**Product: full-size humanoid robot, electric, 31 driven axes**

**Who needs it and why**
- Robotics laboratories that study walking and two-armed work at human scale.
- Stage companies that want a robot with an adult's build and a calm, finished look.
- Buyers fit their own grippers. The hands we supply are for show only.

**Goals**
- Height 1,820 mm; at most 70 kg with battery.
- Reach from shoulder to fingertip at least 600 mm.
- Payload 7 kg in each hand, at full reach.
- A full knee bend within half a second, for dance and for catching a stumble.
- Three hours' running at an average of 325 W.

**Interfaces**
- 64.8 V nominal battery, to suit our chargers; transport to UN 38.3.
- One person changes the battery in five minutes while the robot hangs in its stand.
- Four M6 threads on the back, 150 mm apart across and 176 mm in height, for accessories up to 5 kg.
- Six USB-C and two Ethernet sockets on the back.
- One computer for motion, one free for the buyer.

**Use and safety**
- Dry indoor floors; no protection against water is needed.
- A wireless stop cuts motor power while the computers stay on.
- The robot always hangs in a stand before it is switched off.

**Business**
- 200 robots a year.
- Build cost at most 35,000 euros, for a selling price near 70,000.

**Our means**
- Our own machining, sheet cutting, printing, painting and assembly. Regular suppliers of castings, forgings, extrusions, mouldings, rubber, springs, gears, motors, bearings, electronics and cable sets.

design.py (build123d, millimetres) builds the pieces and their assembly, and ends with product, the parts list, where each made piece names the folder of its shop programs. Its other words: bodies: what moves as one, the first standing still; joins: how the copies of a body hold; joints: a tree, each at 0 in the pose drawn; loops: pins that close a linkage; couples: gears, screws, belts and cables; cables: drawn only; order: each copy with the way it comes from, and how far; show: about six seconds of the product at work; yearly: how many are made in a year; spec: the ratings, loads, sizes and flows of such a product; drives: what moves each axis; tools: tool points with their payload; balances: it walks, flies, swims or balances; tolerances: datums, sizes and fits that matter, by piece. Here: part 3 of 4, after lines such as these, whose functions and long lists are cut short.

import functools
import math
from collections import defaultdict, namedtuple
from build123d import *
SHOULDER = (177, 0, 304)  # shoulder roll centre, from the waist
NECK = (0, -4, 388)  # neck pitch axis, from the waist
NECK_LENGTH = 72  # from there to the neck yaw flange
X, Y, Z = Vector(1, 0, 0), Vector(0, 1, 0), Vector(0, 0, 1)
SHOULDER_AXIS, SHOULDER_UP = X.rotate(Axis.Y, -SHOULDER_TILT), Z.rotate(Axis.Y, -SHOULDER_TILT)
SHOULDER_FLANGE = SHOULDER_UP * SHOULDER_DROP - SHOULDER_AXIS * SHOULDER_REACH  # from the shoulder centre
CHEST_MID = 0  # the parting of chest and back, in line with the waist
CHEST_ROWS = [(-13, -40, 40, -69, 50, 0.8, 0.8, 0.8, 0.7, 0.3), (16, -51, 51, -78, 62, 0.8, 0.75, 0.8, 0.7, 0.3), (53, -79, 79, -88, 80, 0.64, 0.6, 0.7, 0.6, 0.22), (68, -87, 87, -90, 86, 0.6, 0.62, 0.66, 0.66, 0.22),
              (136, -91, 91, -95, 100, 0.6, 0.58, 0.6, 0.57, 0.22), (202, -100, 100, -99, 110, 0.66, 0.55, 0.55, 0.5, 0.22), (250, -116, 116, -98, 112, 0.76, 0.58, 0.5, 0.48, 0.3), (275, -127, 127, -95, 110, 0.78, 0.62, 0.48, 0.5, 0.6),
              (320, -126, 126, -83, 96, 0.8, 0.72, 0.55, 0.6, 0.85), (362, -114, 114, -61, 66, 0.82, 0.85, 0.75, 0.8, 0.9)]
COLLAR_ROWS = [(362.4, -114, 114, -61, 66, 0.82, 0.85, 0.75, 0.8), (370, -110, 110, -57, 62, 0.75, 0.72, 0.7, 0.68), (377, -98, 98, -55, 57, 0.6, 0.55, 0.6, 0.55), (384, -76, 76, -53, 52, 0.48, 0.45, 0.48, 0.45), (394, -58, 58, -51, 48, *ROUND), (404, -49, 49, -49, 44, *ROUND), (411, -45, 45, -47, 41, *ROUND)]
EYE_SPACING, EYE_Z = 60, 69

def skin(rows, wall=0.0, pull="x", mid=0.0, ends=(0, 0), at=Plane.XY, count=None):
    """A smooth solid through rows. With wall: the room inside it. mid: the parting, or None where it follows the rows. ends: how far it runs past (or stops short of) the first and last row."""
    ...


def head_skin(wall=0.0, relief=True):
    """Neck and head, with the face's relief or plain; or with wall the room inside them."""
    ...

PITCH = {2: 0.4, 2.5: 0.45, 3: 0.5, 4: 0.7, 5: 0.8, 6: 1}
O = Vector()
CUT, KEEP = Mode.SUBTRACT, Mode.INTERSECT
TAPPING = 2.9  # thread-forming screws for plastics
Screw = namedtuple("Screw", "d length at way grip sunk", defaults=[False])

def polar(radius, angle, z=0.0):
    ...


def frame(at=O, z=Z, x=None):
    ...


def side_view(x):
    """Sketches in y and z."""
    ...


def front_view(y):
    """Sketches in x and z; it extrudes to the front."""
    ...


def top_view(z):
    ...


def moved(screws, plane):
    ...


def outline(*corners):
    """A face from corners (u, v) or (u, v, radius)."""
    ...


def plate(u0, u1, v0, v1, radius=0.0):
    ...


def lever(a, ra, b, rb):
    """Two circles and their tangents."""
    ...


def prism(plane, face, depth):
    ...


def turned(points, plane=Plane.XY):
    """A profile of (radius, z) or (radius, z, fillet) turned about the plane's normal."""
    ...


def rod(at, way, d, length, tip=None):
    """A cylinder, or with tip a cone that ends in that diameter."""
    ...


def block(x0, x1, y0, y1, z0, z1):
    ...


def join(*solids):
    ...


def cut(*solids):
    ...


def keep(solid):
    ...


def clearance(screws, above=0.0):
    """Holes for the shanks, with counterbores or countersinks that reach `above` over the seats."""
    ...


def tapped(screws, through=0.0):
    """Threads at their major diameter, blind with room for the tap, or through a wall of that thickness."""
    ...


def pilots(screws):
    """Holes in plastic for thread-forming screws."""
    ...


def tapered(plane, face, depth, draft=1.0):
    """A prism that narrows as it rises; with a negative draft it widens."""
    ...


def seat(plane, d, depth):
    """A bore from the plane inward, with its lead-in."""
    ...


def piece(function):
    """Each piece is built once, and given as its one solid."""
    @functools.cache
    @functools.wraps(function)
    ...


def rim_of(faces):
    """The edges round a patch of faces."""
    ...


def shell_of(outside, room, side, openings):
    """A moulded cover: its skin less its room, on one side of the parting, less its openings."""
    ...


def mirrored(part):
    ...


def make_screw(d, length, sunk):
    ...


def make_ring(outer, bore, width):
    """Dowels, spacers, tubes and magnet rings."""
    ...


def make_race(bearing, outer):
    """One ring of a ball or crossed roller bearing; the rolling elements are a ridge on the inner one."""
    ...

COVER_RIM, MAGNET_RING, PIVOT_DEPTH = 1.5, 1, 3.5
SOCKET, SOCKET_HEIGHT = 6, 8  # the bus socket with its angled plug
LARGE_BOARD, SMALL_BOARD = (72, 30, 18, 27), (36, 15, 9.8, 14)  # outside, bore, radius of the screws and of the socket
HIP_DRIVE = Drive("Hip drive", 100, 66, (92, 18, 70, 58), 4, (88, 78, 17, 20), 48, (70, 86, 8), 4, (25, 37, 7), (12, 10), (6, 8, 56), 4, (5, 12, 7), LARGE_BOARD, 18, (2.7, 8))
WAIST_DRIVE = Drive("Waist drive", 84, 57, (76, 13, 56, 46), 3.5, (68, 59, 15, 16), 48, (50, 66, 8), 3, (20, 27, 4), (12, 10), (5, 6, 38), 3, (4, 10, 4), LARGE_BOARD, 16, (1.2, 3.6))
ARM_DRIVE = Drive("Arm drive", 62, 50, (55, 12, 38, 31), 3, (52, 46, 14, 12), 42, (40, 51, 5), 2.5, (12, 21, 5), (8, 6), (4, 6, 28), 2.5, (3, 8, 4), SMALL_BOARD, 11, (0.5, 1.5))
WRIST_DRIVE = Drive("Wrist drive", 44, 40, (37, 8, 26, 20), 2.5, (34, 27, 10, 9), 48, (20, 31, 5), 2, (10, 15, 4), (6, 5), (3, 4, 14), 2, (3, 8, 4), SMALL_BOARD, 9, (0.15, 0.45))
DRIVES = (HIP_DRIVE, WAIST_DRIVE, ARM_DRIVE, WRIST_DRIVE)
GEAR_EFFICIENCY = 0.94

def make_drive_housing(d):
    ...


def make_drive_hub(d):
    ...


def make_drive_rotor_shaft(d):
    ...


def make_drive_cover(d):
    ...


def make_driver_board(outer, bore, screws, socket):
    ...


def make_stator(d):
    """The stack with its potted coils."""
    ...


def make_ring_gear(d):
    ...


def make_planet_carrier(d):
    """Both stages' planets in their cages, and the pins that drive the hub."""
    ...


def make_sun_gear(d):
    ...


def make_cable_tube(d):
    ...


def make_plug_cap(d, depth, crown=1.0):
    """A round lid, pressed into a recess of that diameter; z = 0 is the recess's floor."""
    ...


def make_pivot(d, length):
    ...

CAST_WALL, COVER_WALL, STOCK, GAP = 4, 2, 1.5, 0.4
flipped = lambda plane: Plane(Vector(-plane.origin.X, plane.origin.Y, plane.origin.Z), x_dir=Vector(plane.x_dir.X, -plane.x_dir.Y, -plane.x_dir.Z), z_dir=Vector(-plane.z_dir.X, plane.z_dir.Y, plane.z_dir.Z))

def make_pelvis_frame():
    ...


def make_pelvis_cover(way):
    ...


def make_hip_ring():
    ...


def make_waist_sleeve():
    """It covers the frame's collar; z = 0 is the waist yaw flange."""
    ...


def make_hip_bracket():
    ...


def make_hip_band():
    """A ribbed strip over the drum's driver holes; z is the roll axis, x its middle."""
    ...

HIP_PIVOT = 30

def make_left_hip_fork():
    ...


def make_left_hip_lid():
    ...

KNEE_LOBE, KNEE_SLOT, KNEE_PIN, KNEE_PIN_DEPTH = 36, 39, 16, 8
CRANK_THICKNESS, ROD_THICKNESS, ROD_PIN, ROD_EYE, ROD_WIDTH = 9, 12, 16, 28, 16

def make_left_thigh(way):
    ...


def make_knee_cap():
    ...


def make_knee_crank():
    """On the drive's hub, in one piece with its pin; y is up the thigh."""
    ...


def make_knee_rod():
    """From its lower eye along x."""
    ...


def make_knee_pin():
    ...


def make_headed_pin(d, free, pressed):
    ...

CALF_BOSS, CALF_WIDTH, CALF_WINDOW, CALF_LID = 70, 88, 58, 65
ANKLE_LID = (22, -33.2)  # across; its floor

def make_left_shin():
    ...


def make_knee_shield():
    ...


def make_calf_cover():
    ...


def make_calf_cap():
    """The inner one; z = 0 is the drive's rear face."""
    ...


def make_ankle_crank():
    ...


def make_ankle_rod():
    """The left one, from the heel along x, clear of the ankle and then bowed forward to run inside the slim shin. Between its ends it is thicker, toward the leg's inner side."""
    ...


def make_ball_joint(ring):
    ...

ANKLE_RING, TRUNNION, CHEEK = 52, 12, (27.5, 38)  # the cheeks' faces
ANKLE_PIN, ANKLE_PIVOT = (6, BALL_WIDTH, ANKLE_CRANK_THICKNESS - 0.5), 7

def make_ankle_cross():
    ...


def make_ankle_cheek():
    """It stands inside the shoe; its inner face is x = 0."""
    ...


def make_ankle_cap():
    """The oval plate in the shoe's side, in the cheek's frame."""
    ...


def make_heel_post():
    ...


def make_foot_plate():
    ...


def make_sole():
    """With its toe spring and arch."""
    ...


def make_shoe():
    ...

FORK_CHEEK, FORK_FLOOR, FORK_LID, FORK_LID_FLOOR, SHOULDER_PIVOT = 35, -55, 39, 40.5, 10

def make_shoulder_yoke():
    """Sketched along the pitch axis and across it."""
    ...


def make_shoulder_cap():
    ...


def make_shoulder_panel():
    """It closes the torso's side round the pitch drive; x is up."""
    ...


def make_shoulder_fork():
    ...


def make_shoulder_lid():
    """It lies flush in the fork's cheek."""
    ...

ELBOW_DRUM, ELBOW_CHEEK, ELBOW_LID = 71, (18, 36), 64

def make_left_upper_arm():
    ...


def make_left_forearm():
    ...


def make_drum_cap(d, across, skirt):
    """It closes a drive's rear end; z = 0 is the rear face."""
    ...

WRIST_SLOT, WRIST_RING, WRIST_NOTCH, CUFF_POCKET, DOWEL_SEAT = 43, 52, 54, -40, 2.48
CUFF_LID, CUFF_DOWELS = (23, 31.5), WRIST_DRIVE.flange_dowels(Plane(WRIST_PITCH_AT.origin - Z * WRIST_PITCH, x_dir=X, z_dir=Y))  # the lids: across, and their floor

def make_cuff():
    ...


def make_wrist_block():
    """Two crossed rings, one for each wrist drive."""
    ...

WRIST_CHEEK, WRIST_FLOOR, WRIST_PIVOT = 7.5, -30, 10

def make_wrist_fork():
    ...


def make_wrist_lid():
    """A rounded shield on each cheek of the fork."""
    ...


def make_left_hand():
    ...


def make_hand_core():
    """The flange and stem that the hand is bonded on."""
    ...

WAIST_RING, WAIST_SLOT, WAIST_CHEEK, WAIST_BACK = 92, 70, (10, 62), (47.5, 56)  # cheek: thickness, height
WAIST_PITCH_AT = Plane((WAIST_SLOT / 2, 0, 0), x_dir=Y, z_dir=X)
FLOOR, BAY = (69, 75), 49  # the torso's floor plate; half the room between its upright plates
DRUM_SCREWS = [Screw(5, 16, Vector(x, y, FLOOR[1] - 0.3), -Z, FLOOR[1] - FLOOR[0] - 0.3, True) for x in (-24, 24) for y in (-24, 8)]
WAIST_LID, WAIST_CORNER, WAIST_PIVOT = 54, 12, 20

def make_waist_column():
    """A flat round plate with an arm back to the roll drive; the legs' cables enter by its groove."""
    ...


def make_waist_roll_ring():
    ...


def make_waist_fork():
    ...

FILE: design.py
@piece
def make_waist_lid():
    """A square plate in each of the fork's cheeks; z = 0 is the recess's floor."""
    half = WAIST_LID / 2 - 0.5
    with BuildPart() as lid:
        with BuildSketch():
            RectangleRounded(2 * half, 2 * half, WAIST_CORNER - 3)
        extrude(amount=3, taper=1)
        chamfer(lid.faces().sort_by(Axis.Z)[-1].edges(), 1.2)
    return lid.part


@piece
def make_waist_drum():
    r, half = WAIST_RING / 2, WAIST_SLOT / 2 - 2
    with BuildPart() as drum:
        join(prism(side_view(-half), outline((-r, -r, r - 0.01), (r, -r, r - 0.01), (r, 18, r - 1), (16, 50, 10), (16, FLOOR[0]), (-32, FLOOR[0]), (-32, 44, 10), (-r, 16, r - 8)), 2 * half))
        cut(seat(frame(X * half, -X), WAIST_DRIVE.outer, 2 * half), *clearance(WAIST_DRIVE.mount_screws(WAIST_PITCH_AT), 10), *tapped(DRUM_SCREWS), prism(side_view(-half), plate(-4, 4, 0, 66, 3.9), 10))
    return drum.part


# ---------------------------------------------------------------- torso frame
PLATE, DECK = 4.76, (344, 350)
TORSO_FLANGE = Vector(SHOULDER) + SHOULDER_FLANGE
SHOULDER_PITCH_AT = Plane(TORSO_FLANGE, x_dir=SHOULDER_UP, z_dir=SHOULDER_AXIS)
SHOULDER_BLOCK = (-38, -8)
both = lambda screws: screws + [s._replace(at=Vector(-s.at.X, s.at.Y, s.at.Z), way=Vector(-s.way.X, s.way.Y, s.way.Z)) for s in screws]
block_screws = lambda way: [Screw(5, 12, TORSO_FLANGE + SHOULDER_AXIS * s + SHOULDER_UP * v + Y * way * (BAY + PLATE - 0.2), Y * -way, PLATE - 0.2, True) for s in (-31, -17) for v in (-31, 31)]
BLOCK_THREADS = [s._replace(at=SHOULDER_PITCH_AT.to_local_coords(s.at), way=SHOULDER_PITCH_AT.to_local_coords(TORSO_FLANGE + s.way)) for s in block_screws(1) + block_screws(-1)]
FLOOR_X, DECK_X = (-68, 68), 38
floor_screws = lambda way: [Screw(4, 12, Vector(x, way * (BAY + PLATE - 0.2), sum(FLOOR) / 2), Y * -way, PLATE - 0.2, True) for x in (-61, -50, 50, 61)]
deck_screws = lambda way: [Screw(4, 12, Vector(x, way * (BAY + PLATE - 0.2), sum(DECK) / 2), Y * -way, PLATE - 0.2, True) for x in (-26, 26)]
BACK_PATTERN = [(x, z) for x in (-75, 75) for z in (140, 316)]  # M6, 150 x 176
BACK_POST = 16
BACK_POST_SCREWS = [Screw(6, 10, Vector(x, BAY + 0.2, z), Y, PLATE - 0.2, True) for x, z in BACK_PATTERN]
BACK_SCREWS = [Screw(4, 8, Vector(x, BAY + PLATE + 2.5, z), -Y, 2.5) for x, z in ((-60, 112), (60, 112), (-58, 338), (58, 338))]
CHEST_SCREWS = [Screw(3, 10, Vector(way * x, -BAY - 0.2, z), -Y, PLATE - 0.2, True) for x, z in ((76.5, 120), (46, 346)) for way in (-1, 1)]
INSERT = (4.1, 3, 5.7)
COMPUTER, COMPUTER_HOLES = (92, 92, 22), 80
COMPUTER_AT = {-1: Plane((0, -BAY - PLATE, 232), x_dir=X, z_dir=-Y), 1: Plane((0, BAY + PLATE, 252), x_dir=X, z_dir=Y)}
COMPUTER_SCREWS = [Screw(3, 10, Vector(x, y, 0.2 - PLATE), Z, PLATE - 0.2, True) for x in (-COMPUTER_HOLES / 2, COMPUTER_HOLES / 2) for y in (-COMPUTER_HOLES / 2, COMPUTER_HOLES / 2)]
FAN_SCREWS = [Screw(3, 14, Vector(x, y, COMPUTER[2] + 10), -Z, 10) for x, y in ((-16, -16), (16, 16))]
POWER_BOARD, POWER_HOLES, POWER_AT = (96, 96), (86, 86), Plane((0, BAY + PLATE + 5, 156), x_dir=-X, z_dir=Y)
POWER_SCREWS = [Screw(3, 10, Vector(x * POWER_HOLES[0] / 2, y * POWER_HOLES[1] / 2, 1.6), -Z, 6.6) for x in (-1, 1) for y in (-1, 1)]
SPEAKER_AT = Plane((0, -BAY - PLATE, 140), x_dir=X, z_dir=-Y)
SPEAKER_SCREWS = [Screw(3, 6, Vector(x, 0, 2), -Z, 2) for x in (-27, 27)]
PORTS_AT = Plane((0, BAY + PLATE, 318), x_dir=X, z_dir=Y)
PORTS, PORTS_SCREWS = (88, 20, 38), [Screw(3, 10, Vector(x, 0, 0.2 - PLATE), Z, PLATE - 0.2, True) for x in (-34, 34)]
IMU_AT = Plane((-50, -8, FLOOR[0]), x_dir=X, z_dir=-Z)
IMU_SCREWS = [Screw(3, 12, Vector(0, y, 7), -Z, 7) for y in (-12, 12)]
BATTERY_X, BATTERY_Y, BATTERY_Z = (-77, 80), 46, (FLOOR[1], 257)
HATCH_Y, HATCH_Z = 47, (FLOOR[0] - 1.6, 259)
HATCH_SCREWS = [Screw(3, 12, Vector(BATTERY_X[1] + 4.5, y, sum(FLOOR) / 2), -X, 4.5, True) for y in (-32, 32)]
DOCK_X, DOCK_Z = (-93, -83), 243
DOCK_SCREWS = [Screw(3, 10, Vector(sum(DOCK_X) / 2, way * (BAY + PLATE - 0.2), DOCK_Z + z), Y * -way, PLATE - 0.2, True) for way in (-1, 1) for z in (-5, 5)]
NECK_STAND_SCREWS = [Screw(4, 12, Vector(x, NECK[1] + y, DECK[0] + 0.2), Z, DECK[1] - DECK[0] - 0.2, True) for x in (-14, 4) for y in (-6, 6)]
DECK_HOLE = Vector(-28, NECK[1], DECK[0])
COLLAR_SCREWS = [Screw(TAPPING, 16, Vector(x, y, DECK[0]), Z, DECK[1] - DECK[0]) for x in (-33, 33) for y in (-43.5, 43.5)]


@piece
def make_torso_floor():
    with BuildPart() as floor:
        join(prism(top_view(FLOOR[0]), outline((FLOOR_X[0], -BAY, 2), (FLOOR_X[1], -BAY, 2), (BATTERY_X[1], 10 - BAY, 2), (BATTERY_X[1], BAY - 10, 2), (FLOOR_X[1], BAY, 2), (45, BAY), (45, 30, 7), (-45, 30, 7), (-45, BAY), (FLOOR_X[0], BAY, 2)), FLOOR[1] - FLOOR[0]))
        cut(*clearance(DRUM_SCREWS, 1), *tapped(floor_screws(1) + floor_screws(-1) + HATCH_SCREWS), *tapped(moved(IMU_SCREWS, IMU_AT), FLOOR[1] - FLOOR[0]))
    return floor.part


def plate_screws(way):
    """The screws that pass through an upright plate, and those that it holds."""
    shared = both(block_screws(way)) + floor_screws(way) + deck_screws(way) + moved(COMPUTER_SCREWS, COMPUTER_AT[way]) + [s for s in DOCK_SCREWS if s.at.Y * way > 0]
    if way > 0:
        return shared + BACK_POST_SCREWS + moved(PORTS_SCREWS, PORTS_AT), BACK_SCREWS + moved(POWER_SCREWS, POWER_AT)
    return shared + CHEST_SCREWS, moved(SPEAKER_SCREWS, SPEAKER_AT)


@piece
def make_torso_plate(way):
    """way: -1 the front one, 1 the back one. The battery lies between them."""
    face = front_view(way * (BAY + PLATE / 2) + PLATE / 2)
    side = [(43, 106, 8), (43, FLOOR[0] - 3, 2)] * (way > 0) + [(68, FLOOR[0] - 3, 2), (81, 100, 20), (84, 200, 40), (114, 274, 8), (98, 353, 4)]
    with BuildPart() as upright:
        join(prism(face, outline(*side, *((-x, *rest) for x, *rest in side[::-1])), PLATE))
        cut(prism(face, plate(-30, 30, *((228, 276) if way > 0 else (208, 256)), 8), PLATE), *(prism(face, plate(x - 9, x + 9, 165, 288, 8), PLATE) for x in (-62, 62)))
        cut(*clearance(plate_screws(way)[0], 3), *tapped(plate_screws(way)[1], PLATE))
    return upright.part


@piece
def make_shoulder_block():
    """On the shoulder pitch drive; z = 0 is the drive's output face, x is up."""
    with BuildPart() as mount:
        join(prism(top_view(SHOULDER_BLOCK[0]), outline((46, -12, 30), (46, 12, 30), (38, BAY, 2), (-38, BAY, 2), (-46, 12, 30), (-46, -12, 30), (-38, -BAY, 2), (38, -BAY, 2)), SHOULDER_BLOCK[1] - SHOULDER_BLOCK[0]))
        cut(seat(frame(Z * SHOULDER_BLOCK[1], -Z), WAIST_DRIVE.outer, 40), *clearance(WAIST_DRIVE.mount_screws(), 8), *tapped(BLOCK_THREADS))
    return mount.part


@piece
def make_neck_deck():
    with BuildPart() as deck:
        join(prism(top_view(DECK[0]), plate(-DECK_X, DECK_X, -BAY, BAY, 2), DECK[1] - DECK[0]))
        cut(*clearance(NECK_STAND_SCREWS, 1), *clearance(COLLAR_SCREWS), *tapped(deck_screws(1) + deck_screws(-1)), rod(DECK_HOLE, Z, 10, 6))
    return deck.part


BACK_POST_PROFILE = [(3, 0), (6.5, 0), (7, 0.5), (7, BACK_POST - 0.5), (6.5, BACK_POST), (3, BACK_POST)]


@piece
def make_back_post():
    with BuildPart() as post:
        join(turned(BACK_POST_PROFILE))
    return post.part


@piece
def make_computer():
    with BuildPart() as computer:
        join(prism(Plane.XY, plate(-COMPUTER[0] / 2, COMPUTER[0] / 2, -COMPUTER[1] / 2, COMPUTER[1] / 2, 4), COMPUTER[2]))
        cut(*(block(x - 2, x + 2, -50, 50, COMPUTER[2] - 8, 30) for x in (-36, -29, -22, -10, -3.5, 3.5, 10, 22, 29, 36)))  # its heat sink
        cut(*(rod(s.at, s.way, s.d, s.length + 1) for s in COMPUTER_SCREWS + FAN_SCREWS))
    return computer.part


@piece
def make_fan():
    with BuildPart() as fan:
        join(prism(Plane.XY, plate(-20, 20, -20, 20, 3), 10))
        cut(turned([(10, -1), (19, -1), (19, 11), (10, 11)]), *(rod((x, y, 0), Z, 3.4, 10) for x in (-16, 16) for y in (-16, 16)))
        join(*(Rot(0, 0, a) * Pos(14.5, 0, 5) * Rot(50, 0, 0) * block(-5, 5, -5, 5, -0.4, 0.4) for a in range(0, 360, 72)))
    return fan.part


@piece
def make_power_board():
    with BuildPart() as board:
        with BuildSketch():
            Rectangle(*POWER_BOARD)
            with GridLocations(*POWER_HOLES, 2, 2):
                Circle(1.6, mode=CUT)
        extrude(amount=1.6)
    return board.part


@piece
def make_speaker():
    with BuildPart() as speaker:
        join(prism(Plane.XY, plate(-31, 31, -20, 20, 5), 2), prism(Plane.XY, plate(-22, 22, -20, 20, 5), 18))
        cut(rod(Z * 14, Z, 12, 4, 34), *clearance(SPEAKER_SCREWS))
    return speaker.part


@piece
def make_port_hub():
    with BuildPart() as hub:
        join(prism(Plane.XY, plate(-PORTS[0] / 2, PORTS[0] / 2, -PORTS[1] / 2, PORTS[1] / 2, 2), PORTS[2]))
        cut(*(prism(top_view(PORTS[2]), plate(x - 4.2, x + 4.2, y - 1.3, y + 1.3, 1.2), -6.2) for x in (-13, 0, 13) for y in (-4, 4)))  # USB-C
        cut(*(block(x - 5.9, x + 5.9, -4, 4, PORTS[2] - 14, PORTS[2]) for x in (-32, 32)), *(rod(s.at, s.way, s.d, s.length + 1) for s in PORTS_SCREWS))  # RJ45
    return hub.part


@piece
def make_inertial_unit():
    with BuildPart() as unit:
        join(prism(Plane.XY, plate(-9, 9, -16, 16, 2), 7))
        cut(*clearance(IMU_SCREWS))
    return unit.part


# ---------------------------------------------------------------- battery
CELL, CELL_PITCH, CELL_GRID = (21, 70), 21.3, (7, 8)  # 21700; two places hold the protection board
BATTERY_PLUG = Vector(BATTERY_X[0], 0, DOCK_Z)
BATTERY_SCREWS = [Screw(TAPPING, 9.5, Vector(BATTERY_X[1] + 2.5, y, z), -X, 2.5) for y in (-41.5, 41.5) for z in (95, 240)]
HANDLE_Z = (112, 232)


CASE_WALL, CASE_DRAFT = 2.5, 0.55


@functools.cache
def battery_case_moulding():
    """It is drawn off its core toward the plug; flutes hollow the ribs behind the screws."""
    (x0, x1), (z0, z1) = BATTERY_X, BATTERY_Z
    inward = lambda more: Plane((x1 + more, 0, 0), x_dir=-Y, z_dir=-X)
    outside = tapered(inward(0), plate(-BATTERY_Y, BATTERY_Y, z0, z1, 5.5), x1 - x0, CASE_DRAFT)
    ribs, flutes = ([tapered(inward(start), lever((s.at.Y, s.at.Z), r, (s.at.Y * 1.2, s.at.Z), r), x1 - x0 + 2, -CASE_DRAFT) for s in BATTERY_SCREWS] for start, r in ((2, 3.3), (-11, 1.2)))
    room = tapered(inward(1), plate(CASE_WALL - BATTERY_Y, BATTERY_Y - CASE_WALL, z0 + CASE_WALL, z1 - CASE_WALL, 3), x1 - x0 + 1 - CASE_WALL, CASE_DRAFT)
    outside, room = (solid.fillet(radius, solid.faces().sort_by(Axis.X)[0].edges()) for solid, radius in ((outside, 3.5), (room, 1.3)))
    return outside, room.cut(*ribs).fuse(*pilots(BATTERY_SCREWS)), block(x0 - 40, x1, -90, 90, z0 - 40, z1 + 40), [rod(BATTERY_PLUG - X, X, 8, CASE_WALL + 1), *flutes]


@piece
def make_battery_case():
    outside, room, _, openings = battery_case_moulding()
    with BuildPart() as case:
        join(outside)
        cut(room, *openings)
    return case.part


@piece
def make_cell_block():
    """x and z as in the case, from the block's middle."""
    wide, high = ((BATTERY_X[1] - BATTERY_X[0] - 2.5) / 2, (BATTERY_Z[1] - BATTERY_Z[0]) / 2 - CASE_WALL - 1.6)
    places = [((i - (CELL_GRID[0] - 1) / 2) * CELL_PITCH, (k - (CELL_GRID[1] - 1) / 2) * CELL_PITCH) for k in range(CELL_GRID[1]) for i in range(CELL_GRID[0])][:54]
    with BuildPart() as cells:
        join(*(prism(front_view(way * CELL[1] / 2), plate(-wide, wide, -high, high, 2), -way * 1.6) for way in (-1, 1)), *(rod((x, -CELL[1] / 2, z), Y, CELL[0], CELL[1]) for x, z in places))
    return cells.part


@piece
def make_battery_connector(socket):
    with BuildPart() as half:
        join(prism(side_view(-16 if socket else -6), plate(-14, 14, -5, 5, 4), 10 if socket else 6))
    return half.part


@piece
def make_battery_dock():
    with BuildPart() as dock:
        join(block(*DOCK_X, -BAY, BAY, DOCK_Z - 10, DOCK_Z + 10))
        cut(prism(side_view(DOCK_X[0]), plate(-14.05, 14.05, DOCK_Z - 5.05, DOCK_Z + 5.05, 4.05), 10), *tapped(DOCK_SCREWS))
    return dock.part


BATTERY_GUIDE = (-72, 74, 155)  # its ends, and the height of its middle


@piece
def make_battery_guide():
    """A rail on each upright plate. It follows the case's draft, so the bay narrows toward the socket; z = 0 is its middle."""
    start, end, _ = BATTERY_GUIDE
    face = lambda x: (x, BATTERY_Y + GAP - (BATTERY_X[1] - x) * math.tan(math.radians(CASE_DRAFT)))
    with BuildPart() as guide:
        join(prism(top_view(-6), outline(face(start), face(end - 8), (end, BAY - 1), (end, BAY), (start, BAY)), 12))
    return guide.part


@piece
def make_battery_rest():
    """It bears the case's plug end, which the draft lifts off the floor."""
    with BuildPart() as rest:
        join(block(-66, -56, -20, 20, FLOOR[1], FLOOR[1] + 1.2))
    return rest.part


def chest_skin(wall=0.0):
    return skin(CHEST_ROWS, wall, pull="y", mid=CHEST_MID, ends=(1, 1) if wall else (0, 0))

@functools.cache
def battery_hatch_moulding():
    x, (low, high) = BATTERY_X[1], HANDLE_Z
    tray = lambda wall, start, z0: tapered(side_view(x - start), plate(GAP + wall - HATCH_Y, HATCH_Y - GAP - wall, z0, HATCH_Z[1] - GAP - wall, 4 - wall), 50, CASE_DRAFT)
    dished = lambda pocket, r: pocket.fillet(r, pocket.faces().sort_by(Axis.X)[0].edges())
    well = lambda wall: [dished(tapered(side_view(x + 4.5 - wall), plate(-12 - wall, 12 + wall, low + 20 - wall, high - 20 + wall, 6 + wall), 45, -2), 1.5 + wall)]
    seats = lambda wall: [tapered(side_view(seat_x - wall), plate(-8.3 - wall, 8.3 + wall, z - 7.3 - wall - 8 * (z > 170), z + 7.3 + wall + 8 * (z < 170), 0.8), 30, -1) for seat_x, z in HANDLE_FEET]
    posts = [rod((x, s.at.Y, s.at.Z), X, 10, 45, 11) for s in BATTERY_SCREWS]
    posts += [tapered(side_view(x), lever((s.at.Y, s.at.Z), 4, (s.at.Y, s.at.Z - 6), 4), 20, -1) for s in HATCH_SCREWS] + [rod((x + 0.5, 0, s.at.Z), X, 5.6, s.at.X - x, 6.2) for s in HANDLE_SCREWS]
    room = (chest_skin(COVER_WALL) & tray(COVER_WALL, 1, HATCH_Z[0] + COVER_WALL)).solid()
    room = room.fillet(0.8, rim_of(room.faces().filter_by(GeomType.BSPLINE))).cut(*well(COVER_WALL), *seats(COVER_WALL), *posts)
    holes = [turned([(0, -40), (3.5, -40), (3.1, 0), (1.7, 0), (1.7, s.grip), (0, s.grip)], frame(s.at, s.way)) for s in BATTERY_SCREWS]
    return chest_skin() & tray(0, 0, HATCH_Z[0]), room, block(x, 160, -90, 90, 20, 300), [*well(0), *seats(0), *holes, *clearance(HATCH_SCREWS, 5), *pilots(HANDLE_SCREWS)]


@piece
def make_battery_hatch():
    return shell_of(*battery_hatch_moulding())


HANDLE_FEET = [(88.5, HANDLE_Z[0] + 7), (103, HANDLE_Z[1] - 7)]
HANDLE_SCREWS = [Screw(TAPPING, 6.5, Vector(x + 1.5, 0, z), -X, 1.5) for x, z in HANDLE_FEET]


@piece
def make_battery_handle():
    """A strap that lies in the flank."""
    (low, high), ((a, _), (b, _)) = HANDLE_Z, HANDLE_FEET
    with BuildPart() as handle:
        join(prism(front_view(8), outline((a, low), (a + 3.2, low, 1.5), (a + 3.6, 140, 150), (99, 190, 150), (b + 5.5, high, 1.5), (b, high), (b, high - 21), (95.5, 191, 100), (a, 141, 60)), 16))
        cut(*clearance(HANDLE_SCREWS, 25))
    return handle.part


# ---------------------------------------------------------------- chest, back and collar
SHELL_WALL = 2.5
WAIST_ARCH = [(-66, -30), (-62, 18, 40), (-36, 49, 30), (0, 50.5), (130, 47), (130, -30)]
VENTS = [(x, z) for x in (-22, 22) for z in range(216, 292, 10)]


def shell_openings(way):
    """What is left out of a shell: windows along the pull, and notches in its rim."""
    rim = lambda face: Solid.make_loft([(front_view(-way) * face).outer_wire(), (front_view(way * 130) * face).outer_wire().offset_2d(2.4, Kind.INTERSECTION)], True)
    shoulder = SHOULDER_PITCH_AT.offset(-5)
    a, b = shoulder.origin - SHOULDER_UP * 56, shoulder.origin + SHOULDER_UP * 80
    holes = [rim(outline(*((s * x, z) for x, z in ((a.X, a.Z), (160, a.Z + 2), (160, b.Z), (b.X, b.Z))))) for s in (-1, 1)]
    notches = [prism(side_view(-120), outline(*WAIST_ARCH), 240),
               prism(side_view(70), outline((-HATCH_Y, FLOOR[0] - 2, 3), (0, FLOOR[0] - 3), (HATCH_Y, FLOOR[0] - 2, 3), (HATCH_Y, HATCH_Z[1], 4), (0, HATCH_Z[1] + 1), (-HATCH_Y, HATCH_Z[1], 4)), 80)]
    if way > 0:
        holes.append(rim(plate(-50, 50, 0, 104, 14)))
        holes += [rim(plate(x - 16, x + 16, z - 1.5, z + 1.5, 1.4)).moved(Pos(0, 60, 0)) for x, z in VENTS]
        holes.append(rim(plate(-PORTS[0] / 2 - 0.5, PORTS[0] / 2 + 0.5, PORTS_AT.origin.Z - PORTS[1] / 2 - 0.5, PORTS_AT.origin.Z + PORTS[1] / 2 + 0.5, 2)).moved(Pos(0, 60, 0)))
        holes += [rod((x, 56, z), Y, 15, 60, 17) for x, z in BACK_PATTERN]
        holes += [turned([(0, -3), (2.2, -3), (2.3, 0), (4, 0), (5.2, 70), (0, 70)], frame(s.at, Y)) for s in BACK_SCREWS]
    return holes, notches


def shell_bosses(way):
    if way > 0:
        return [rod(s.at - Y * s.grip, Y, 12, 70, 14.4) for s in BACK_SCREWS]
    return [rod(s.at - Y * s.grip, -Y, 7.4, 30, 8).cut(rod(s.at - Y * (s.grip - 0.5), -Y, INSERT[0] - 0.02, 12, INSERT[0] - 0.24)) for s in CHEST_SCREWS]


@piece
def make_shell(way):
    """way: -1 the chest, 1 the back."""
    with BuildPart() as shell:
        join(chest_skin())
        cut(chest_skin(SHELL_WALL).cut(*shell_bosses(way)))
        keep(block(-200, 200, *sorted((CHEST_MID + way * GAP / 2, way * 200)), -50, 400))
        cut(*(opening for kind in shell_openings(way) for opening in kind))
    return shell.part


NECK_RADIUS, NECK_RANGE = 39, (-30, 48)


@functools.cache
def collar_moulding():
    """Its neckline is the room that the neck sweeps."""
    (low, high), r = NECK_RANGE, NECK_RADIUS + 1.3
    swept = Solid.revolve(Plane(Vector(NECK), x_dir=X, z_dir=Y.rotate(Axis.X, low)) * outline((-r, -0.01), (r, -0.01), (r + 3, -70), (-r - 3, -70)), high - low, Axis(NECK, X))
    neckline = [swept, *(rod(NECK, Z.rotate(Axis.X, a), 2 * r + 0.1, 70, 2 * r + 6.1) for a in NECK_RANGE), Pos(NECK) * Rot(0, 90, 0) * Solid.make_sphere(r - 0.1)]
    posts = [turned([(1.2, 0), (2.7, 0), (3.2, 50), (0, 50), (0, 11), (1.1, 11)], Plane(s.at + Z * s.grip)) for s in COLLAR_SCREWS]
    ends = lambda past: [prism(at.offset(past - 5), plate(-80, 90, -90, 90), 40) for at in (SHOULDER_PITCH_AT, flipped(SHOULDER_PITCH_AT))]
    room = skin(COLLAR_ROWS, COVER_WALL, pull="y", ends=(1, 1)).fuse(*(rod(s.at + Z * (s.grip - 1), Z, 8, 13) for s in COLLAR_SCREWS)).cut(*posts)
    side = block(-160, 160, -110, 110, COLLAR_ROWS[0][0], 460).fuse(*(rod(s.at + Z * s.grip, Z, 7, 13) for s in COLLAR_SCREWS))
    return skin(COLLAR_ROWS, pull="y").fuse(*(rod(s.at + Z * s.grip, Z, 7.5, 13) for s in COLLAR_SCREWS)), room, side, [*neckline, *ends(0)]


@piece
def make_collar():
    return shell_of(*collar_moulding())


# ---------------------------------------------------------------- neck, from its pitch axis; head, from the neck yaw flange
NECK_PITCH_AT = Plane((15, 0, 0), x_dir=Y, z_dir=X)
NECK_YAW_AT = Plane((0, 0, NECK_LENGTH), x_dir=Y, z_dir=Z)
NECK_STAND, NECK_RING, NECK_BORE_END = (-21, 11), (36, NECK_LENGTH - 2), 28
NECK_BRACKET_SCREWS = WRIST_DRIVE.flange_screws(4, NECK_PITCH_AT)


@piece
def make_neck_stand():
    with BuildPart() as stand:
        with BuildSketch(side_view(NECK_STAND[0])):
            Circle(WRIST_RING / 2)
            add(plate(-10, 10, DECK[1] - NECK[2], 0))
            fillet(vertices().group_by(Axis.Y)[1], 6.5)
        extrude(amount=NECK_STAND[1] - NECK_STAND[0])
        cut(seat(frame(X * NECK_STAND[1], -X), WRIST_DRIVE.outer, 40), *clearance(WRIST_DRIVE.mount_screws(NECK_PITCH_AT), 6), *tapped(moved(NECK_STAND_SCREWS, Plane(-Vector(NECK)))))
    return stand.part


@piece
def make_neck_bracket():
    x, r = NECK_PITCH_AT.origin.X, WRIST_RING / 2
    with BuildPart() as bracket:
        join(rod(Z * -13, Z, 2 * r, NECK_RING[1] + 13))
        cut(block(-40, x, -40, 40, -20, NECK_RING[0]), block(0, 40, -40, 40, -20, 20) - prism(side_view(0), lever((0, 0), 12.9, (0, 30), 25), 40))
        cut(seat(frame(Z * NECK_RING[1], -Z), WRIST_DRIVE.outer, NECK_RING[1] - NECK_BORE_END), *clearance(NECK_BRACKET_SCREWS, 10), rod(O, X, WRIST_DRIVE.tube[0], 30))
        cut(*clearance(WRIST_DRIVE.mount_screws(NECK_YAW_AT, (150, 210)), 6))
    return bracket.part


HEAD_PLATE, HEAD_FOOT = (-25, -19), 8
EAR, EAR_X, EAR_BAR = (-22, 70, 19), 67.5, 48  # y, z, radius; its outer face; the frame's arm
HEAD_HOLE = Vector(0, HEAD_PLATE[1], 38)
HEAD_SCREWS = WRIST_DRIVE.flange_screws(4, Plane(O, x_dir=Y, z_dir=Z))
HEAD_PLATE_SCREWS = [Screw(3, 12, Vector(x, sum(HEAD_PLATE) / 2, 0.2), Z, HEAD_FOOT - 0.2, True) for x in (-12, 12)]
CAMERA_SCREWS = [Screw(3, 12, Vector(x, HEAD_PLATE[1], EYE_Z), -Y, 6) for x in (-14, 14)]
MIC_SCREWS = [Screw(3, 12, Vector(x, HEAD_PLATE[0], 92), Y, 6) for x in (-10, 10)]
HEAD_WALL, FIN, STANDOFF = 2.2, 2, 60
FACE_SCREWS = [Screw(3, 12, Vector(x, HEAD_PLATE[1], z), -Y, 6) for x, z in ((-22, 106), (22, 106), (0, 124))]
SKULL_SCREWS = [Screw(3, 8, Vector(x, HEAD_PLATE[0] - FIN, 37), Y, FIN) for x in (-43, 43)]
ear_screw = lambda way: [Screw(3, 25, Vector(way * (EAR_X - 0.8), *EAR[:2]), X * -way, EAR_X - 0.8 - EAR_BAR, True)]
FACE_EDGE = [(-150, -50), (-76, -50), (-64, -17, 40), (-34, 22, 60), (-27, 72), (-45, 100, 60), (-92, 141, 80), (-150, 150)]
CROWN_EDGE = [(-27, 70), (0, 70, 5), (10, 74, 10), (110, 74), (110, 210), (-150, 210), (-150, 150), (-92, 141, 80), (-45, 100, 60)]
EYE_Y, LENS = -97, 10
EYE_SHAPE = [(-13, -1.5, 0.5), (-3, 6.5, 9), (6, 5.5, 9), (15, 0.5, 0.5), (5, -6, 12), (-4, -6, 10)]


@piece
def make_head_foot():
    with BuildPart() as foot:
        join(prism(Plane.XY, outline((-19, -27, 3), (19, -27, 3), (13, 13, 10), (-13, 13, 10)), HEAD_FOOT))
        cut(*clearance(HEAD_SCREWS + HEAD_PLATE_SCREWS, 6), rod(O, Z, WRIST_DRIVE.tube[0], HEAD_FOOT))
    return foot.part


@piece
def make_head_plate():
    side = [(18, HEAD_FOOT), (24, 31, 7), (EAR_BAR, 31, 3), (EAR_BAR, 78), (30, 78, 7), (30, 112, 5), (10, 131, 5)]
    with BuildPart() as upright:
        join(prism(front_view(HEAD_PLATE[1]), outline(*side, *((-x, *rest) for x, *rest in side[::-1])), HEAD_PLATE[1] - HEAD_PLATE[0]))
        cut(*clearance(CAMERA_SCREWS + MIC_SCREWS + FACE_SCREWS), *tapped(HEAD_PLATE_SCREWS + ear_screw(1) + ear_screw(-1)), *tapped(SKULL_SCREWS, 6), rod(HEAD_HOLE, -Y, 10, 10))
    return upright.part


@piece
def make_camera():
    with BuildPart() as camera:
        join(block(-20, 20, -70, HEAD_PLATE[0], EYE_Z - 8, EYE_Z + 8), prism(front_view(-60), plate(-40, 40, EYE_Z - 12, EYE_Z + 12, 6), 18))
        join(*(rod((way * EYE_SPACING / 2, -70, EYE_Z), -Y, LENS, -70 - EYE_Y + 1) for way in (-1, 1)))
        cut(*(rod(s.at, s.way, s.d, s.length + 1) for s in CAMERA_SCREWS))
    return camera.part


@piece
def make_microphone_array():
    with BuildPart() as array:
        join(prism(front_view(HEAD_PLATE[1] + 9), plate(-30, 30, 85, 99, 4), 9))
        cut(*(rod(s.at, s.way, s.d, s.length + 1) for s in MIC_SCREWS), *(rod((x, HEAD_PLATE[1] + 9, 92), -Y, 2, 1) for x in (-24, -3, 3, 24)))
    return array.part


def eye_opening(way, inset=0.0):
    return prism(front_view(-80), outline(*((way * (EYE_SPACING / 2 + x * (1 - inset / 14)), EYE_Z + z * (1 - inset / 6), r) for x, z, r in EYE_SHAPE)), 40)


def zone(corners, y=0.0, z=0.0):
    return Pos(0, y, z) * prism(side_view(-110), outline(*corners), 220)


def ear_hole():
    return rod((-120, *EAR[:2]), X, 2 * EAR[2] + GAP, 240)


def fin(at, wide, length):
    """A rib along the pull from its free end, with a slot for a screw."""
    slot = prism(Plane(at.origin - at.y_dir, x_dir=-at.x_dir, z_dir=at.y_dir), lever((0, -5), 1.8, (0, 7), 1.7), FIN + 2)
    return tapered(at, plate(-wide[0], wide[1], 0.09, FIN - 0.09), length, -0.55).cut(slot)


@functools.cache
def face_moulding():
    start = lambda s: s.at - Y * (s.grip + STANDOFF)
    posts = [rod(start(s), -Y, 7, 35, 7.7).cut(rod(start(s) + Y, -Y, INSERT[0], 19.5, INSERT[0] - 0.36)) for s in FACE_SCREWS]
    side = zone(FACE_EDGE, -GAP, -GAP).cut(ear_hole())
    return head_skin(), head_skin(HEAD_WALL).cut(*posts), side, [eye_opening(1), eye_opening(-1)]


@piece
def make_face_mask():
    return shell_of(*face_moulding())


@piece
def make_standoff():
    with BuildPart() as standoff:
        with BuildSketch():
            RegularPolygon(2.75, 6, major_radius=False)
        extrude(amount=STANDOFF)
        join(rod(Z * STANDOFF, Z, 3, 6))
        cut(rod(O, Z, 3, 9))
    return standoff.part


@functools.cache
def crown_moulding():
    """The ears' screws clamp its two tabs to the frame."""
    tabs = [fin(Plane((way * EAR_BAR, EAR[0], EAR[1] - 7), x_dir=Y * -way, z_dir=Z), (8, 8), 90) for way in (-1, 1)]
    side = zone(CROWN_EDGE).cut(ear_hole()).fuse(block(-EAR_BAR - 4, EAR_BAR + 4, EAR[0] - 10, EAR[0] + 10, EAR[1] - 9, 100))
    return head_skin(), head_skin(HEAD_WALL).cut(*tabs), side, []


@piece
def make_crown():
    return shell_of(*crown_moulding())


@functools.cache
def skull_moulding():
    """The back of the head and the neck in one; its foot turns in the collar."""
    fins = [fin(Plane((s.at.X, HEAD_PLATE[0], s.at.Z + 7), x_dir=X, z_dir=-Z), (5, 25) if s.at.X > 0 else (25, 5), 70) for s in SKULL_SCREWS]
    side = block(-110, 110, -140, 105, -120, 100).cut(zone(FACE_EDGE), zone(CROWN_EDGE, 0, -GAP), ear_hole())
    return head_skin(0, False), head_skin(HEAD_WALL, False).cut(*fins), side, []


@piece
def make_skull():
    return shell_of(*skull_moulding())


@piece
def make_left_eye():
    with BuildPart() as eye:
        join(eye_opening(1, 0.1) & (Pos(0, 0.6, 0) * head_skin()))
        cut(rod((EYE_SPACING / 2, -70, EYE_Z), -Y, LENS + 0.4, 60), block(0, 60, -88, 0, 0, 100))
    return eye.part


@piece
def make_ear():
    """z = 0 is the end of the frame's arm."""
    high = EAR_X - EAR_BAR
    with BuildPart() as ear:
        join(turned([(0, FIN), (4, FIN), (4.5, high - 2.5), (EAR[2] - 2, high - 2.5), (EAR[2] - 2, high - 8), (EAR[2], high - 8), (EAR[2], high - 1.5, 1.5), (EAR[2] - 5, high), (0, high)]))
        cut(*clearance([Screw(3, 25, Z * (high - 0.8), -Z, high - 0.8, True)], 2), *(rod(polar(11, a, 0), Z, 1.5, high) for a in (60, 90, 120)))  # sound holes
    return ear.part


# ---------------------------------------------------------------- the right side's own pieces
@piece
def make_right(left, *sizes):
    return mirrored(left(*sizes))


# ---------------------------------------------------------------- placing
PLACES, BODIES, SHAPES, PIECES, HOUSINGS, COVERS, CASES, LINKS = defaultdict(list), defaultdict(list), {}, {}, {}, {}, {}, {}
JOINS, JOINTS, COUPLES, LOOPS, MOTORS, CABLES = [], [], [], [], [], []


def made(name, material, finish, function, *sizes):
    PIECES[name], SHAPES[name] = {"folder": name.lower().replace(" ", "_"), "material": material, "finish": finish}, lambda: function(*sizes)


def made_pair(name, material, finish, function, *sizes):
    made(f"Left {name}", material, finish, function, *sizes)
    made(f"Right {name}", material, finish, make_right, function, *sizes)


def standard(name, sold_as, function, *sizes):
    PIECES[name], SHAPES[name] = {"bought": sold_as}, lambda: function(*sizes)


def bought(name, sold_as, material, finish, grams, function, *sizes, **more):
    PIECES[name], SHAPES[name] = {"bought": sold_as, "material": material, "finish": finish, "grams": grams, **more}, lambda: function(*sizes)


def threads(screws):
    return [{"male": False, "d": s.d, "pitch": PITCH[s.d], "from": s.at + s.way * s.grip, "to": s.at + s.way * (s.length + 1)} for s in screws]


def copies(name):
    return [place * SHAPES[name]() for place in PLACES[name]]


class Link:
    """A body, or a frame on it. All is given as for the left side; side = -1 mirrors it."""

    def __init__(self, name, place, side=1):
        self.name, self.place, self.side = name, place, side

    def inside(self, at, name=None):
        at = at if isinstance(at, Plane) else Plane(Vector(at))
        flip = lambda v: Vector(self.side * v.X, v.Y, v.Z)
        return Link(name or self.name, self.place * Location(Plane(flip(at.origin), x_dir=flip(at.x_dir) * self.side, z_dir=flip(at.z_dir))), self.side)

    def sided(self, side):
        return Link(self.name, self.place, side)

    def point(self, p):
        return self.inside(p).place.position

    def way(self, v):
        return self.point(v) - self.place.position

    def joint(self, name, body, at, axis, limits=None, pose=0.0, origin=O, kind="hinge"):
        """The next body. limits and pose count from straight legs and hanging arms; origin: the new link's, from the joint."""
        JOINTS.append({"name": name, "type": kind, "on": self.name, "moves": body, "at": self.point(at), "axis": self.way(axis) * self.side})
        if limits:
            JOINTS[-1]["range"] = [limit - pose for limit in limits]
        LINKS[body] = self.inside(at, body).inside(Plane(Location(O, Vector(axis), pose))).inside(origin)
        return LINKS[body]

    def put(self, name, at=O, handed=False):
        name = f"{'Left' if self.side > 0 else 'Right'} {name.lower()}" if handed else name
        PLACES[name].append(self.inside(at).place)
        BODIES[self.name].append(copy := f"{name}-{len(PLACES[name])}")
        return copy

    def fit(self, name, at, into, how, way, travel=25, handed=False):
        """Puts a piece in that is pressed or glued, and gives the step."""
        JOINS.append([copy := self.put(name, at, handed), into, how])
        return self.step(copy, way, travel)

    def step(self, what, way, travel):
        return {"put": [what] if isinstance(what, str) else list(what), "from": self.way(way), "travel": travel}

    def screw(self, screws, travel=0):
        """Puts screws in, and gives the steps: those that point the same way go in together."""
        steps = defaultdict(list)
        for s in screws:
            kind, standard = ("Tapping screw ", "TAPPING ") if s.d == TAPPING else ("Sunk screw M", "ISO10642 M") if s.sunk else ("Cap screw M", "ISO4762 M")
            name = f"{kind}{s.d}x{s.length}"
            PIECES[name], SHAPES[name] = {"bought": f"{standard}{s.d}x{s.length}", "finish": "blackened steel"}, functools.partial(make_screw, s.d, s.length, s.sunk)
            steps[tuple(round(v, 6) for v in -s.way)].append(self.put(name, frame(s.at, -s.way)))
        return [self.step(names, way, max(s.length for s in screws) + 8 + travel) for way, names in steps.items()]


def group(name, steps):
    return {"group": name, "steps": steps}


def first(*names):
    return {"put": list(names)}


def mount(link, d, joint, at, output, screws, way=-1, **more):
    """Builds a drive, slides it into the link's bore, from behind or (way = 1) from before, and screws it fast."""
    return [drive(d, joint, link.inside(at), output, **more), link.step(f"@{joint} drive", at.z_dir * way, d.length + 25), *link.screw(screws)]


def bedded(joint, *seats):
    """A medium-strength retaining compound fills the fit between a drive's housing and its link, and carries the torque."""
    JOINS.extend([HOUSINGS[joint], seat_, "glue"] for seat_ in seats)


def list_drive_pieces(d):
    n = d.name
    ring_grams = lambda outer, bore, width, density=7.8: round(math.pi / 4000 * (outer ** 2 - bore ** 2) * width * density, 1)
    motor = f"frameless torque motor {d.stator} x {d.stack}, bore {d.rotor_bore}, 75 V, {d.torque[0]} N m, {d.torque[1]} N m peak"
    gears = f"two-stage planetary reducer set {d.ring} x {d.gear_width}, {d.ratio}:1, hollow sun"
    crossed, ball = "crossed roller bearing {} x {} x {}, sealed".format(*d.crossed), "deep groove ball bearing {} x {} x {}, shielded".format(*d.ball)
    made(f"{n} housing", ALLOY, BLACK, make_drive_housing, d)
    made(f"{n} hub", ALLOY, BLACK, make_drive_hub, d)
    made(f"{n} rotor shaft", ALLOY, "aluminium", make_drive_rotor_shaft, d)
    made(f"{n} cover", ALLOY, BLACK, make_drive_cover, d)
    made(f"{n} cable tube", "stainless steel 304", "stainless steel", make_cable_tube, d)
    bought(f"{n} stator", motor, "laminated silicon steel, copper", "copper", ring_grams(d.stator, d.gap + 0.8, d.stack + 1.2 * d.winding, 6.6), make_stator, d)
    bought(f"{n} rotor", motor, "steel ring with neodymium magnets", "nickel", ring_grams(d.gap, d.rotor_bore, d.stack + 1, 7.6), make_ring, d.gap, d.rotor_bore, d.stack + 1)
    bought(f"{n} ring gear", gears, "nitrided steel", "steel", ring_grams(d.ring, d.ring_bore, d.gear_width), make_ring_gear, d)
    bought(f"{n} planet carrier", gears, "case-hardened steel", "steel", ring_grams(d.flange, d.sun + 2, d.gear_width, 6), make_planet_carrier, d, threads=threads(d.carrier_screws()))
    bought(f"{n} sun gear", gears, "case-hardened steel", "steel", ring_grams(d.sun, d.tube[0] + 1, d.gear_width + 6), make_sun_gear, d)
    for bearing, sold_as, role in ((d.crossed, crossed, "output"), (d.ball, ball, "rotor")):
        for outer, ring in ((True, "outer"), (False, "inner")):
            bought(f"{n} {role} bearing {ring} ring", sold_as, "bearing steel", "ground steel", ring_grams(bearing[1], bearing[0], bearing[2], 3.4), make_race, bearing, outer)
    bought(f"{n} rotor encoder ring", f"magnetic encoder ring {d.rotor_bore - 1} x {d.ball[1] + 1} x {MAGNET_RING}", "bonded ferrite", "black plastic", ring_grams(d.rotor_bore - 1, d.ball[1] + 1, MAGNET_RING, 3.7), make_ring, d.rotor_bore - 1, d.ball[1] + 1, MAGNET_RING)
    bought(f"{n} output encoder ring", f"diametral magnet ring {d.pivot - 1} x {d.tube[0]} x 2", "neodymium", "nickel", ring_grams(d.pivot - 1, d.tube[0], 2), make_ring, d.pivot - 1, d.tube[0] + 0.05, 2)
    standard(f"Dowel {d.key}x{d.key_length}", f"ISO2338 {d.key}x{d.key_length}", make_ring, d.key, 0, d.key_length)


def drive(d, joint, case, output, rpm=4200, driven=None, gain=1.0, limit=360):
    """Builds a drive aside. case, output: frames at its output face on the links that carry the housing and the hub. limit: the N m that its driver allows. Gives the group's step."""
    n, under = d.name, lambda z: (0, 0, z)
    rotor = case.joint(f"{joint} rotor", f"{joint} rotor", O, Z)
    housing, cover, stator, ring = (case.put(f"{n} {part}") for part in ("housing", "cover", "stator", "ring gear"))
    race_out, race_in = case.put(f"{n} output bearing outer ring", under(-d.hub)), output.put(f"{n} output bearing inner ring", under(-d.hub))
    hub, carrier, tube = output.put(f"{n} hub"), output.put(f"{n} planet carrier"), output.put(f"{n} cable tube", under(d.tube_end))
    sun, shaft, magnets = rotor.put(f"{n} sun gear"), rotor.put(f"{n} rotor shaft"), rotor.put(f"{n} rotor", under(d.stack_front - d.stack))
    balls = [(rotor.put(f"{n} rotor bearing outer ring", under(z)), case.put(f"{n} rotor bearing inner ring", under(z))) for z in (d.rotor_back + d.ball[2], d.rotor_back)]
    rotor_ring, output_ring = rotor.put(f"{n} rotor encoder ring", under(d.rotor_back - MAGNET_RING)), output.put(f"{n} output encoder ring", under(d.tube_end))
    board, socket = case.put("Large driver board" if d.board == LARGE_BOARD else "Small driver board", under(d.step)), case.put("Bus connector", frame(d.socket, -Z))
    keys = [case.put(f"Dowel {d.key}x{d.key_length}", p) for p in d.key_places()]
    JOINS.extend([[ring, housing, "press"], [race_out, housing, "press"], [stator, housing, "glue"], [tube, hub, "glue"], [sun, shaft, "press"], [magnets, shaft, "glue"], [rotor_ring, shaft, "glue"], [output_ring, tube, "glue"], [socket, board, "solder"],
                  *([key, housing, "press"] for key in keys), *([outer, shaft, "press"] for outer, _ in balls), *([inner, cover, "press"] for _, inner in balls)])
    turn = 1 if (case.way(Z) * case.side).dot(next(j for j in JOINTS if j["name"] == joint)["axis"]) > 0 else -1
    turn *= 1 if next(j for j in JOINTS if j["name"] == joint)["on"] == case.name else -1
    COUPLES.append({"follows": f"{joint} rotor", "drive": joint, "ratio": turn * d.ratio, "between": [sun, carrier], "unit": True})
    rated, peak = (min(round(t * d.ratio * GEAR_EFFICIENCY * gain), limit) for t in d.torque)
    MOTORS.append({"joint": driven or joint, "by": [stator, magnets], "rated": rated, "peak": peak, "speed": round(rpm * 6 / d.ratio / gain, -1), "brake": False})
    HOUSINGS[joint], COVERS[joint], CASES[joint] = housing, cover, (case, d)
    rear = lambda what: case.step(what, -Z, d.length + 5)
    return group(f"{joint} drive", [
        first(housing), rear([race_out, race_in]), rear([ring, carrier, sun]), *(case.step(key, -p.z_dir, 14) for key, p in zip(keys, d.key_places())),
        case.step(hub, Z, 20), *output.screw(d.carrier_screws()), rear(stator),
        group(f"{joint} rotor set", [first(shaft), rear(magnets), *(rear(pair) for pair in balls), rear(rotor_ring)]), rear(f"@{joint} rotor set"),
        group(f"{joint} driver", [first(board), rear(socket)]),
        group(f"{joint} cover set", [first(cover), case.step(f"@{joint} driver", Z, 35), *case.screw(d.board_screws())]), rear(f"@{joint} cover set"),
        *case.screw(d.cover_screws()), case.step(tube, Z, d.length + 5), rear(output_ring)])


ALLOY, CASTING, NYLON, COVER = "aluminium 7075-T6", "aluminium A356", "PA12", "PC-ABS"  # the castings are heat treated to T6
BLACK, SILVER, DARK = "black anodised aluminium", "#a9acb3 paint", "#1d1d1f plastic"
for size in DRIVES:
    list_drive_pieces(size)
made("Large driver board", "FR4", "green", make_driver_board, *LARGE_BOARD)
made("Small driver board", "FR4", "green", make_driver_board, *SMALL_BOARD)
bought("Bus connector", "keyed power and CAN socket with angled plug, 100 V 20 A", "PA6, brass", "yellow plastic", 2, make_ring, SOCKET, 0, SOCKET_HEIGHT)
STEEL, PIVOT_STEEL, PLATE_ALLOY, BARE = "alloy steel 42CrMo4", "stainless steel 303", "aluminium 6061-T6", "aluminium"
made("Pelvis frame", CASTING, "#8e9199 paint", make_pelvis_frame)
made("Front pelvis cover", COVER, SILVER, make_pelvis_cover, -1)
made("Back pelvis cover", COVER, SILVER, make_pelvis_cover, 1)
made("Hip ring", COVER, "#7b7e85 paint", make_hip_ring)
made("Hip band", NYLON, DARK, make_hip_band)
made("Waist sleeve", NYLON, DARK, make_waist_sleeve)
made_pair("hip bracket", ALLOY, BLACK, make_hip_bracket)
made_pair("hip fork", CASTING, SILVER, make_left_hip_fork)
made_pair("hip lid", NYLON, SILVER, make_left_hip_lid)
made("Hip pivot", PIVOT_STEEL, "stainless steel", make_pivot, HIP_DRIVE, HIP_PIVOT)
made_pair("inner thigh", CASTING, SILVER, make_left_thigh, -1)
made_pair("outer thigh", CASTING, SILVER, make_left_thigh, 1)
made("Knee cap", COVER, DARK, make_knee_cap)
made_pair("knee crank", STEEL, "blackened steel", make_knee_crank)
made("Knee rod", STEEL, "blackened steel", make_knee_rod)
made("Knee pin", STEEL, "ground steel", make_knee_pin)
for name in ("Knee bearing", "Knee rod bearing"):
    bought(name, "wrapped bush 16 x 18 x 12, PTFE lined, 48 kN static", "steel, bronze, PTFE", "steel", 5, make_ring, KNEE_PIN + 2, KNEE_PIN + 0.04, ROD_THICKNESS)
standard("Dowel 16x35", "ISO2338 16x35", make_ring, ROD_PIN, 0, 35)
standard("Crank washer", "ISO7093 M6", make_ring, 18, 6.4, 1.6)
standard("Dowel 6x20", "ISO2338 6x20", make_ring, 6, 0, 20)
standard("Dowel 2.5x10", "ISO2338 2.5x10", make_ring, 2.5, 0, 10)
made("Knee shield", COVER, "#7b7e85 paint", make_knee_shield)
standard("Dowel 6x22", "ISO2338 6x22", make_ring, 6, 0, 22)
made_pair("shin", CASTING, SILVER, make_left_shin)
made("Calf cover", COVER, SILVER, make_calf_cover)
made("Ankle lid", NYLON, "#4a4b50 paint", make_plug_cap, ANKLE_LID[0], 2.5, 0.8)
made("Inner calf cap", NYLON, DARK, make_calf_cap)
made("Outer calf cap", NYLON, DARK, make_plug_cap, CALF_LID, 2)
made_pair("ankle crank", ALLOY, BLACK, make_ankle_crank)
made("Ankle crank pin", STEEL, "blackened steel", make_headed_pin, *ANKLE_PIN)
made_pair("ankle rod", STEEL, SILVER, make_ankle_rod)
bought("Ball joint ring", "spherical plain bearing 6 x 14 with wide ball, 25 deg", "bearing steel", "steel", 3, make_ball_joint, True)
bought("Ball joint ball", "spherical plain bearing 6 x 14 with wide ball, 25 deg", "bearing steel", "steel", 4, make_ball_joint, False)
made("Ankle cross", ALLOY, BLACK, make_ankle_cross)
made("Ankle pivot", PIVOT_STEEL, "stainless steel", make_pivot, WRIST_DRIVE, ANKLE_PIVOT)
made("Ankle cheek", ALLOY, BARE, make_ankle_cheek)
bought("Ankle bush", "wrapped bush 12 x 14 x 10, PTFE lined", "steel, bronze, PTFE", "steel", 3, make_ring, TRUNNION + 2, TRUNNION, 10)
made("Ankle cap", COVER, SILVER, make_ankle_cap)
made("Heel post", ALLOY, BLACK, make_heel_post)
made("Foot plate", ALLOY, BARE, make_foot_plate)
made("Sole", "rubber NR", "black rubber", make_sole)
made("Shoe", COVER, SILVER, make_shoe)
made_pair("shoulder yoke", ALLOY, BLACK, make_shoulder_yoke)
made("Shoulder cap", COVER, SILVER, make_shoulder_cap)
made_pair("shoulder fork", CASTING, SILVER, make_shoulder_fork)
made("Shoulder pivot", PIVOT_STEEL, "stainless steel", make_pivot, ARM_DRIVE, SHOULDER_PIVOT)
made("Shoulder lid", NYLON, SILVER, make_shoulder_lid)
made("Shoulder panel", "ABS", SILVER, make_shoulder_panel)
made_pair("upper arm", CASTING, SILVER, make_left_upper_arm)
made("Elbow lid", NYLON, SILVER, make_plug_cap, ELBOW_LID, 3.5)
made_pair("forearm", CASTING, SILVER, make_left_forearm)
made("Elbow cap", NYLON, DARK, make_drum_cap, ARM_DRIVE, 70, 7.5)
made("Cuff", CASTING, SILVER, make_cuff)
made("Cuff lid", NYLON, SILVER, make_plug_cap, CUFF_LID[0], 2.2, 0.8)
made_pair("wrist block", ALLOY, "#7b7e85 paint", make_wrist_block)
made("Wrist pivot", PIVOT_STEEL, "stainless steel", make_pivot, WRIST_DRIVE, WRIST_PIVOT)
made_pair("wrist fork", ALLOY, SILVER, make_wrist_fork)
made("Wrist lid", COVER, SILVER, make_wrist_lid)
made("Hand core", PLATE_ALLOY, BLACK, make_hand_core)
made_pair("hand", "rubber EPDM", "black rubber", make_left_hand)
made("Waist column", ALLOY, BLACK, make_waist_column)
made("Waist roll ring", ALLOY, BLACK, make_waist_roll_ring)
made("Waist cap", NYLON, SILVER, make_drum_cap, WAIST_DRIVE, 90, 6.5)
made("Waist fork", ALLOY, "#3a3b3f paint", make_waist_fork)
made("Waist lid", COVER, "#4a4b50 paint", make_waist_lid)
made("Waist pivot", PIVOT_STEEL, "stainless steel", make_pivot, WAIST_DRIVE, WAIST_PIVOT)
made("Waist drum", ALLOY, BLACK, make_waist_drum)
made("Torso floor", PLATE_ALLOY, BLACK, make_torso_floor)
made("Front plate", PLATE_ALLOY, BLACK, make_torso_plate, -1)
made("Back plate", PLATE_ALLOY, BLACK, make_torso_plate, 1)
made("Shoulder block", ALLOY, BLACK, make_shoulder_block)
made("Neck deck", PLATE_ALLOY, BLACK, make_neck_deck)
made("Back post", PLATE_ALLOY, BLACK, make_back_post)
bought("Computer", "embedded computer 92 x 92 with heat sink, Wi-Fi 6 and 6 CAN ports, 12 V 25 W", "aluminium, FR4", BARE, 380, make_computer, threads=threads(COMPUTER_SCREWS + FAN_SCREWS))
bought("Fan", "axial fan 40 x 40 x 10, 12 V 1 W", "PBT", "black plastic", 14, make_fan)
made("Power board", "FR4", "green", make_power_board)
bought("Board spacer", "aluminium spacer 3.2 x 6 x 5", "aluminium", BARE, 0.3, make_ring, 6, 3.2, 5)
bought("Speaker", "boxed speaker 4 ohm 5 W", "ABS", "black plastic", 45, make_speaker)

bought("Port hub", "panel hub, 6 USB-C and 2 gigabit Ethernet sockets, 12 V 10 W", "aluminium", BLACK, 110, make_port_hub, threads=threads(PORTS_SCREWS))
bought("Inertial unit", "six-axis inertial measurement unit, CAN, 12 V 0.5 W", "aluminium", BLACK, 12, make_inertial_unit)
made("Battery case", "PC-ABS V0", DARK, make_battery_case)
bought("Cell block", "lithium-ion cell block 18S3P 21700, 64.8 V 15 Ah, with protection board, balancer and thermistor", "steel, lithium cells", "blue plastic", 4000, make_cell_block)
bought("Battery plug", "blind-mate battery connector 100 V 120 A", "PA6, brass", "yellow plastic", 10, make_battery_connector, False)
bought("Battery socket", "blind-mate battery connector 100 V 120 A, panel half", "PA6, brass", "yellow plastic", 12, make_battery_connector, True)
made("Battery dock", PLATE_ALLOY, BLACK, make_battery_dock)
made("Battery guide", NYLON, DARK, make_battery_guide)
made("Battery rest", NYLON, DARK, make_battery_rest)
made("Battery hatch", COVER, SILVER, make_battery_hatch)
made("Battery handle", NYLON, DARK, make_battery_handle)
made("Chest shell", COVER, SILVER, make_shell, -1)
bought("Threaded insert", "knurled press-in insert M3, 4.1 x 5.7", "brass", "brass", 0.3, make_ring, *INSERT, threads=[{"male": False, "d": 3, "pitch": PITCH[3], "from": O, "to": Z * INSERT[2]}])
made("Back shell", COVER, SILVER, make_shell, 1)
made("Collar", COVER, SILVER, make_collar)
made("Neck stand", ALLOY, BLACK, make_neck_stand)
made("Neck bracket", ALLOY, BLACK, make_neck_bracket)
made("Head foot", PLATE_ALLOY, BLACK, make_head_foot)
made("Head plate", PLATE_ALLOY, BLACK, make_head_plate)
bought("Camera", "global-shutter stereo camera, 60 base, 156 x 116 deg, 12 V 3 W", "aluminium, glass", "black plastic", 90, make_camera, threads=threads(CAMERA_SCREWS))
bought("Microphone array", "four-microphone array, USB, 5 V 0.5 W", "ABS", "black plastic", 15, make_microphone_array, threads=threads(MIC_SCREWS))
made("Face mask", COVER, "#dcd7db paint", make_face_mask)
bought("Standoff", "hexagon standoff M3 x 60, male and female", "brass", "nickel", 12, make_standoff,
       threads=[{"male": False, "d": 3, "pitch": PITCH[3], "from": O, "to": Z * 9}, {"male": True, "d": 3, "pitch": PITCH[3], "from": Z * STANDOFF, "to": Z * (STANDOFF + 6)}])
made("Crown", COVER, "#c2c3c8 paint", make_crown)
made("Skull", COVER, "#8e9199 paint", make_skull)
made_pair("eye", NYLON, DARK, make_left_eye)
made("Ear", NYLON, "#4a4b50 paint", make_ear)


def fork_pivot(link, name, rear, fork, travel=35):
    """rear: the drive's rear face as the fork's link sees it."""
    return link.fit(name, rear.offset(-PIVOT_DEPTH), fork, "press", rear.z_dir, travel)
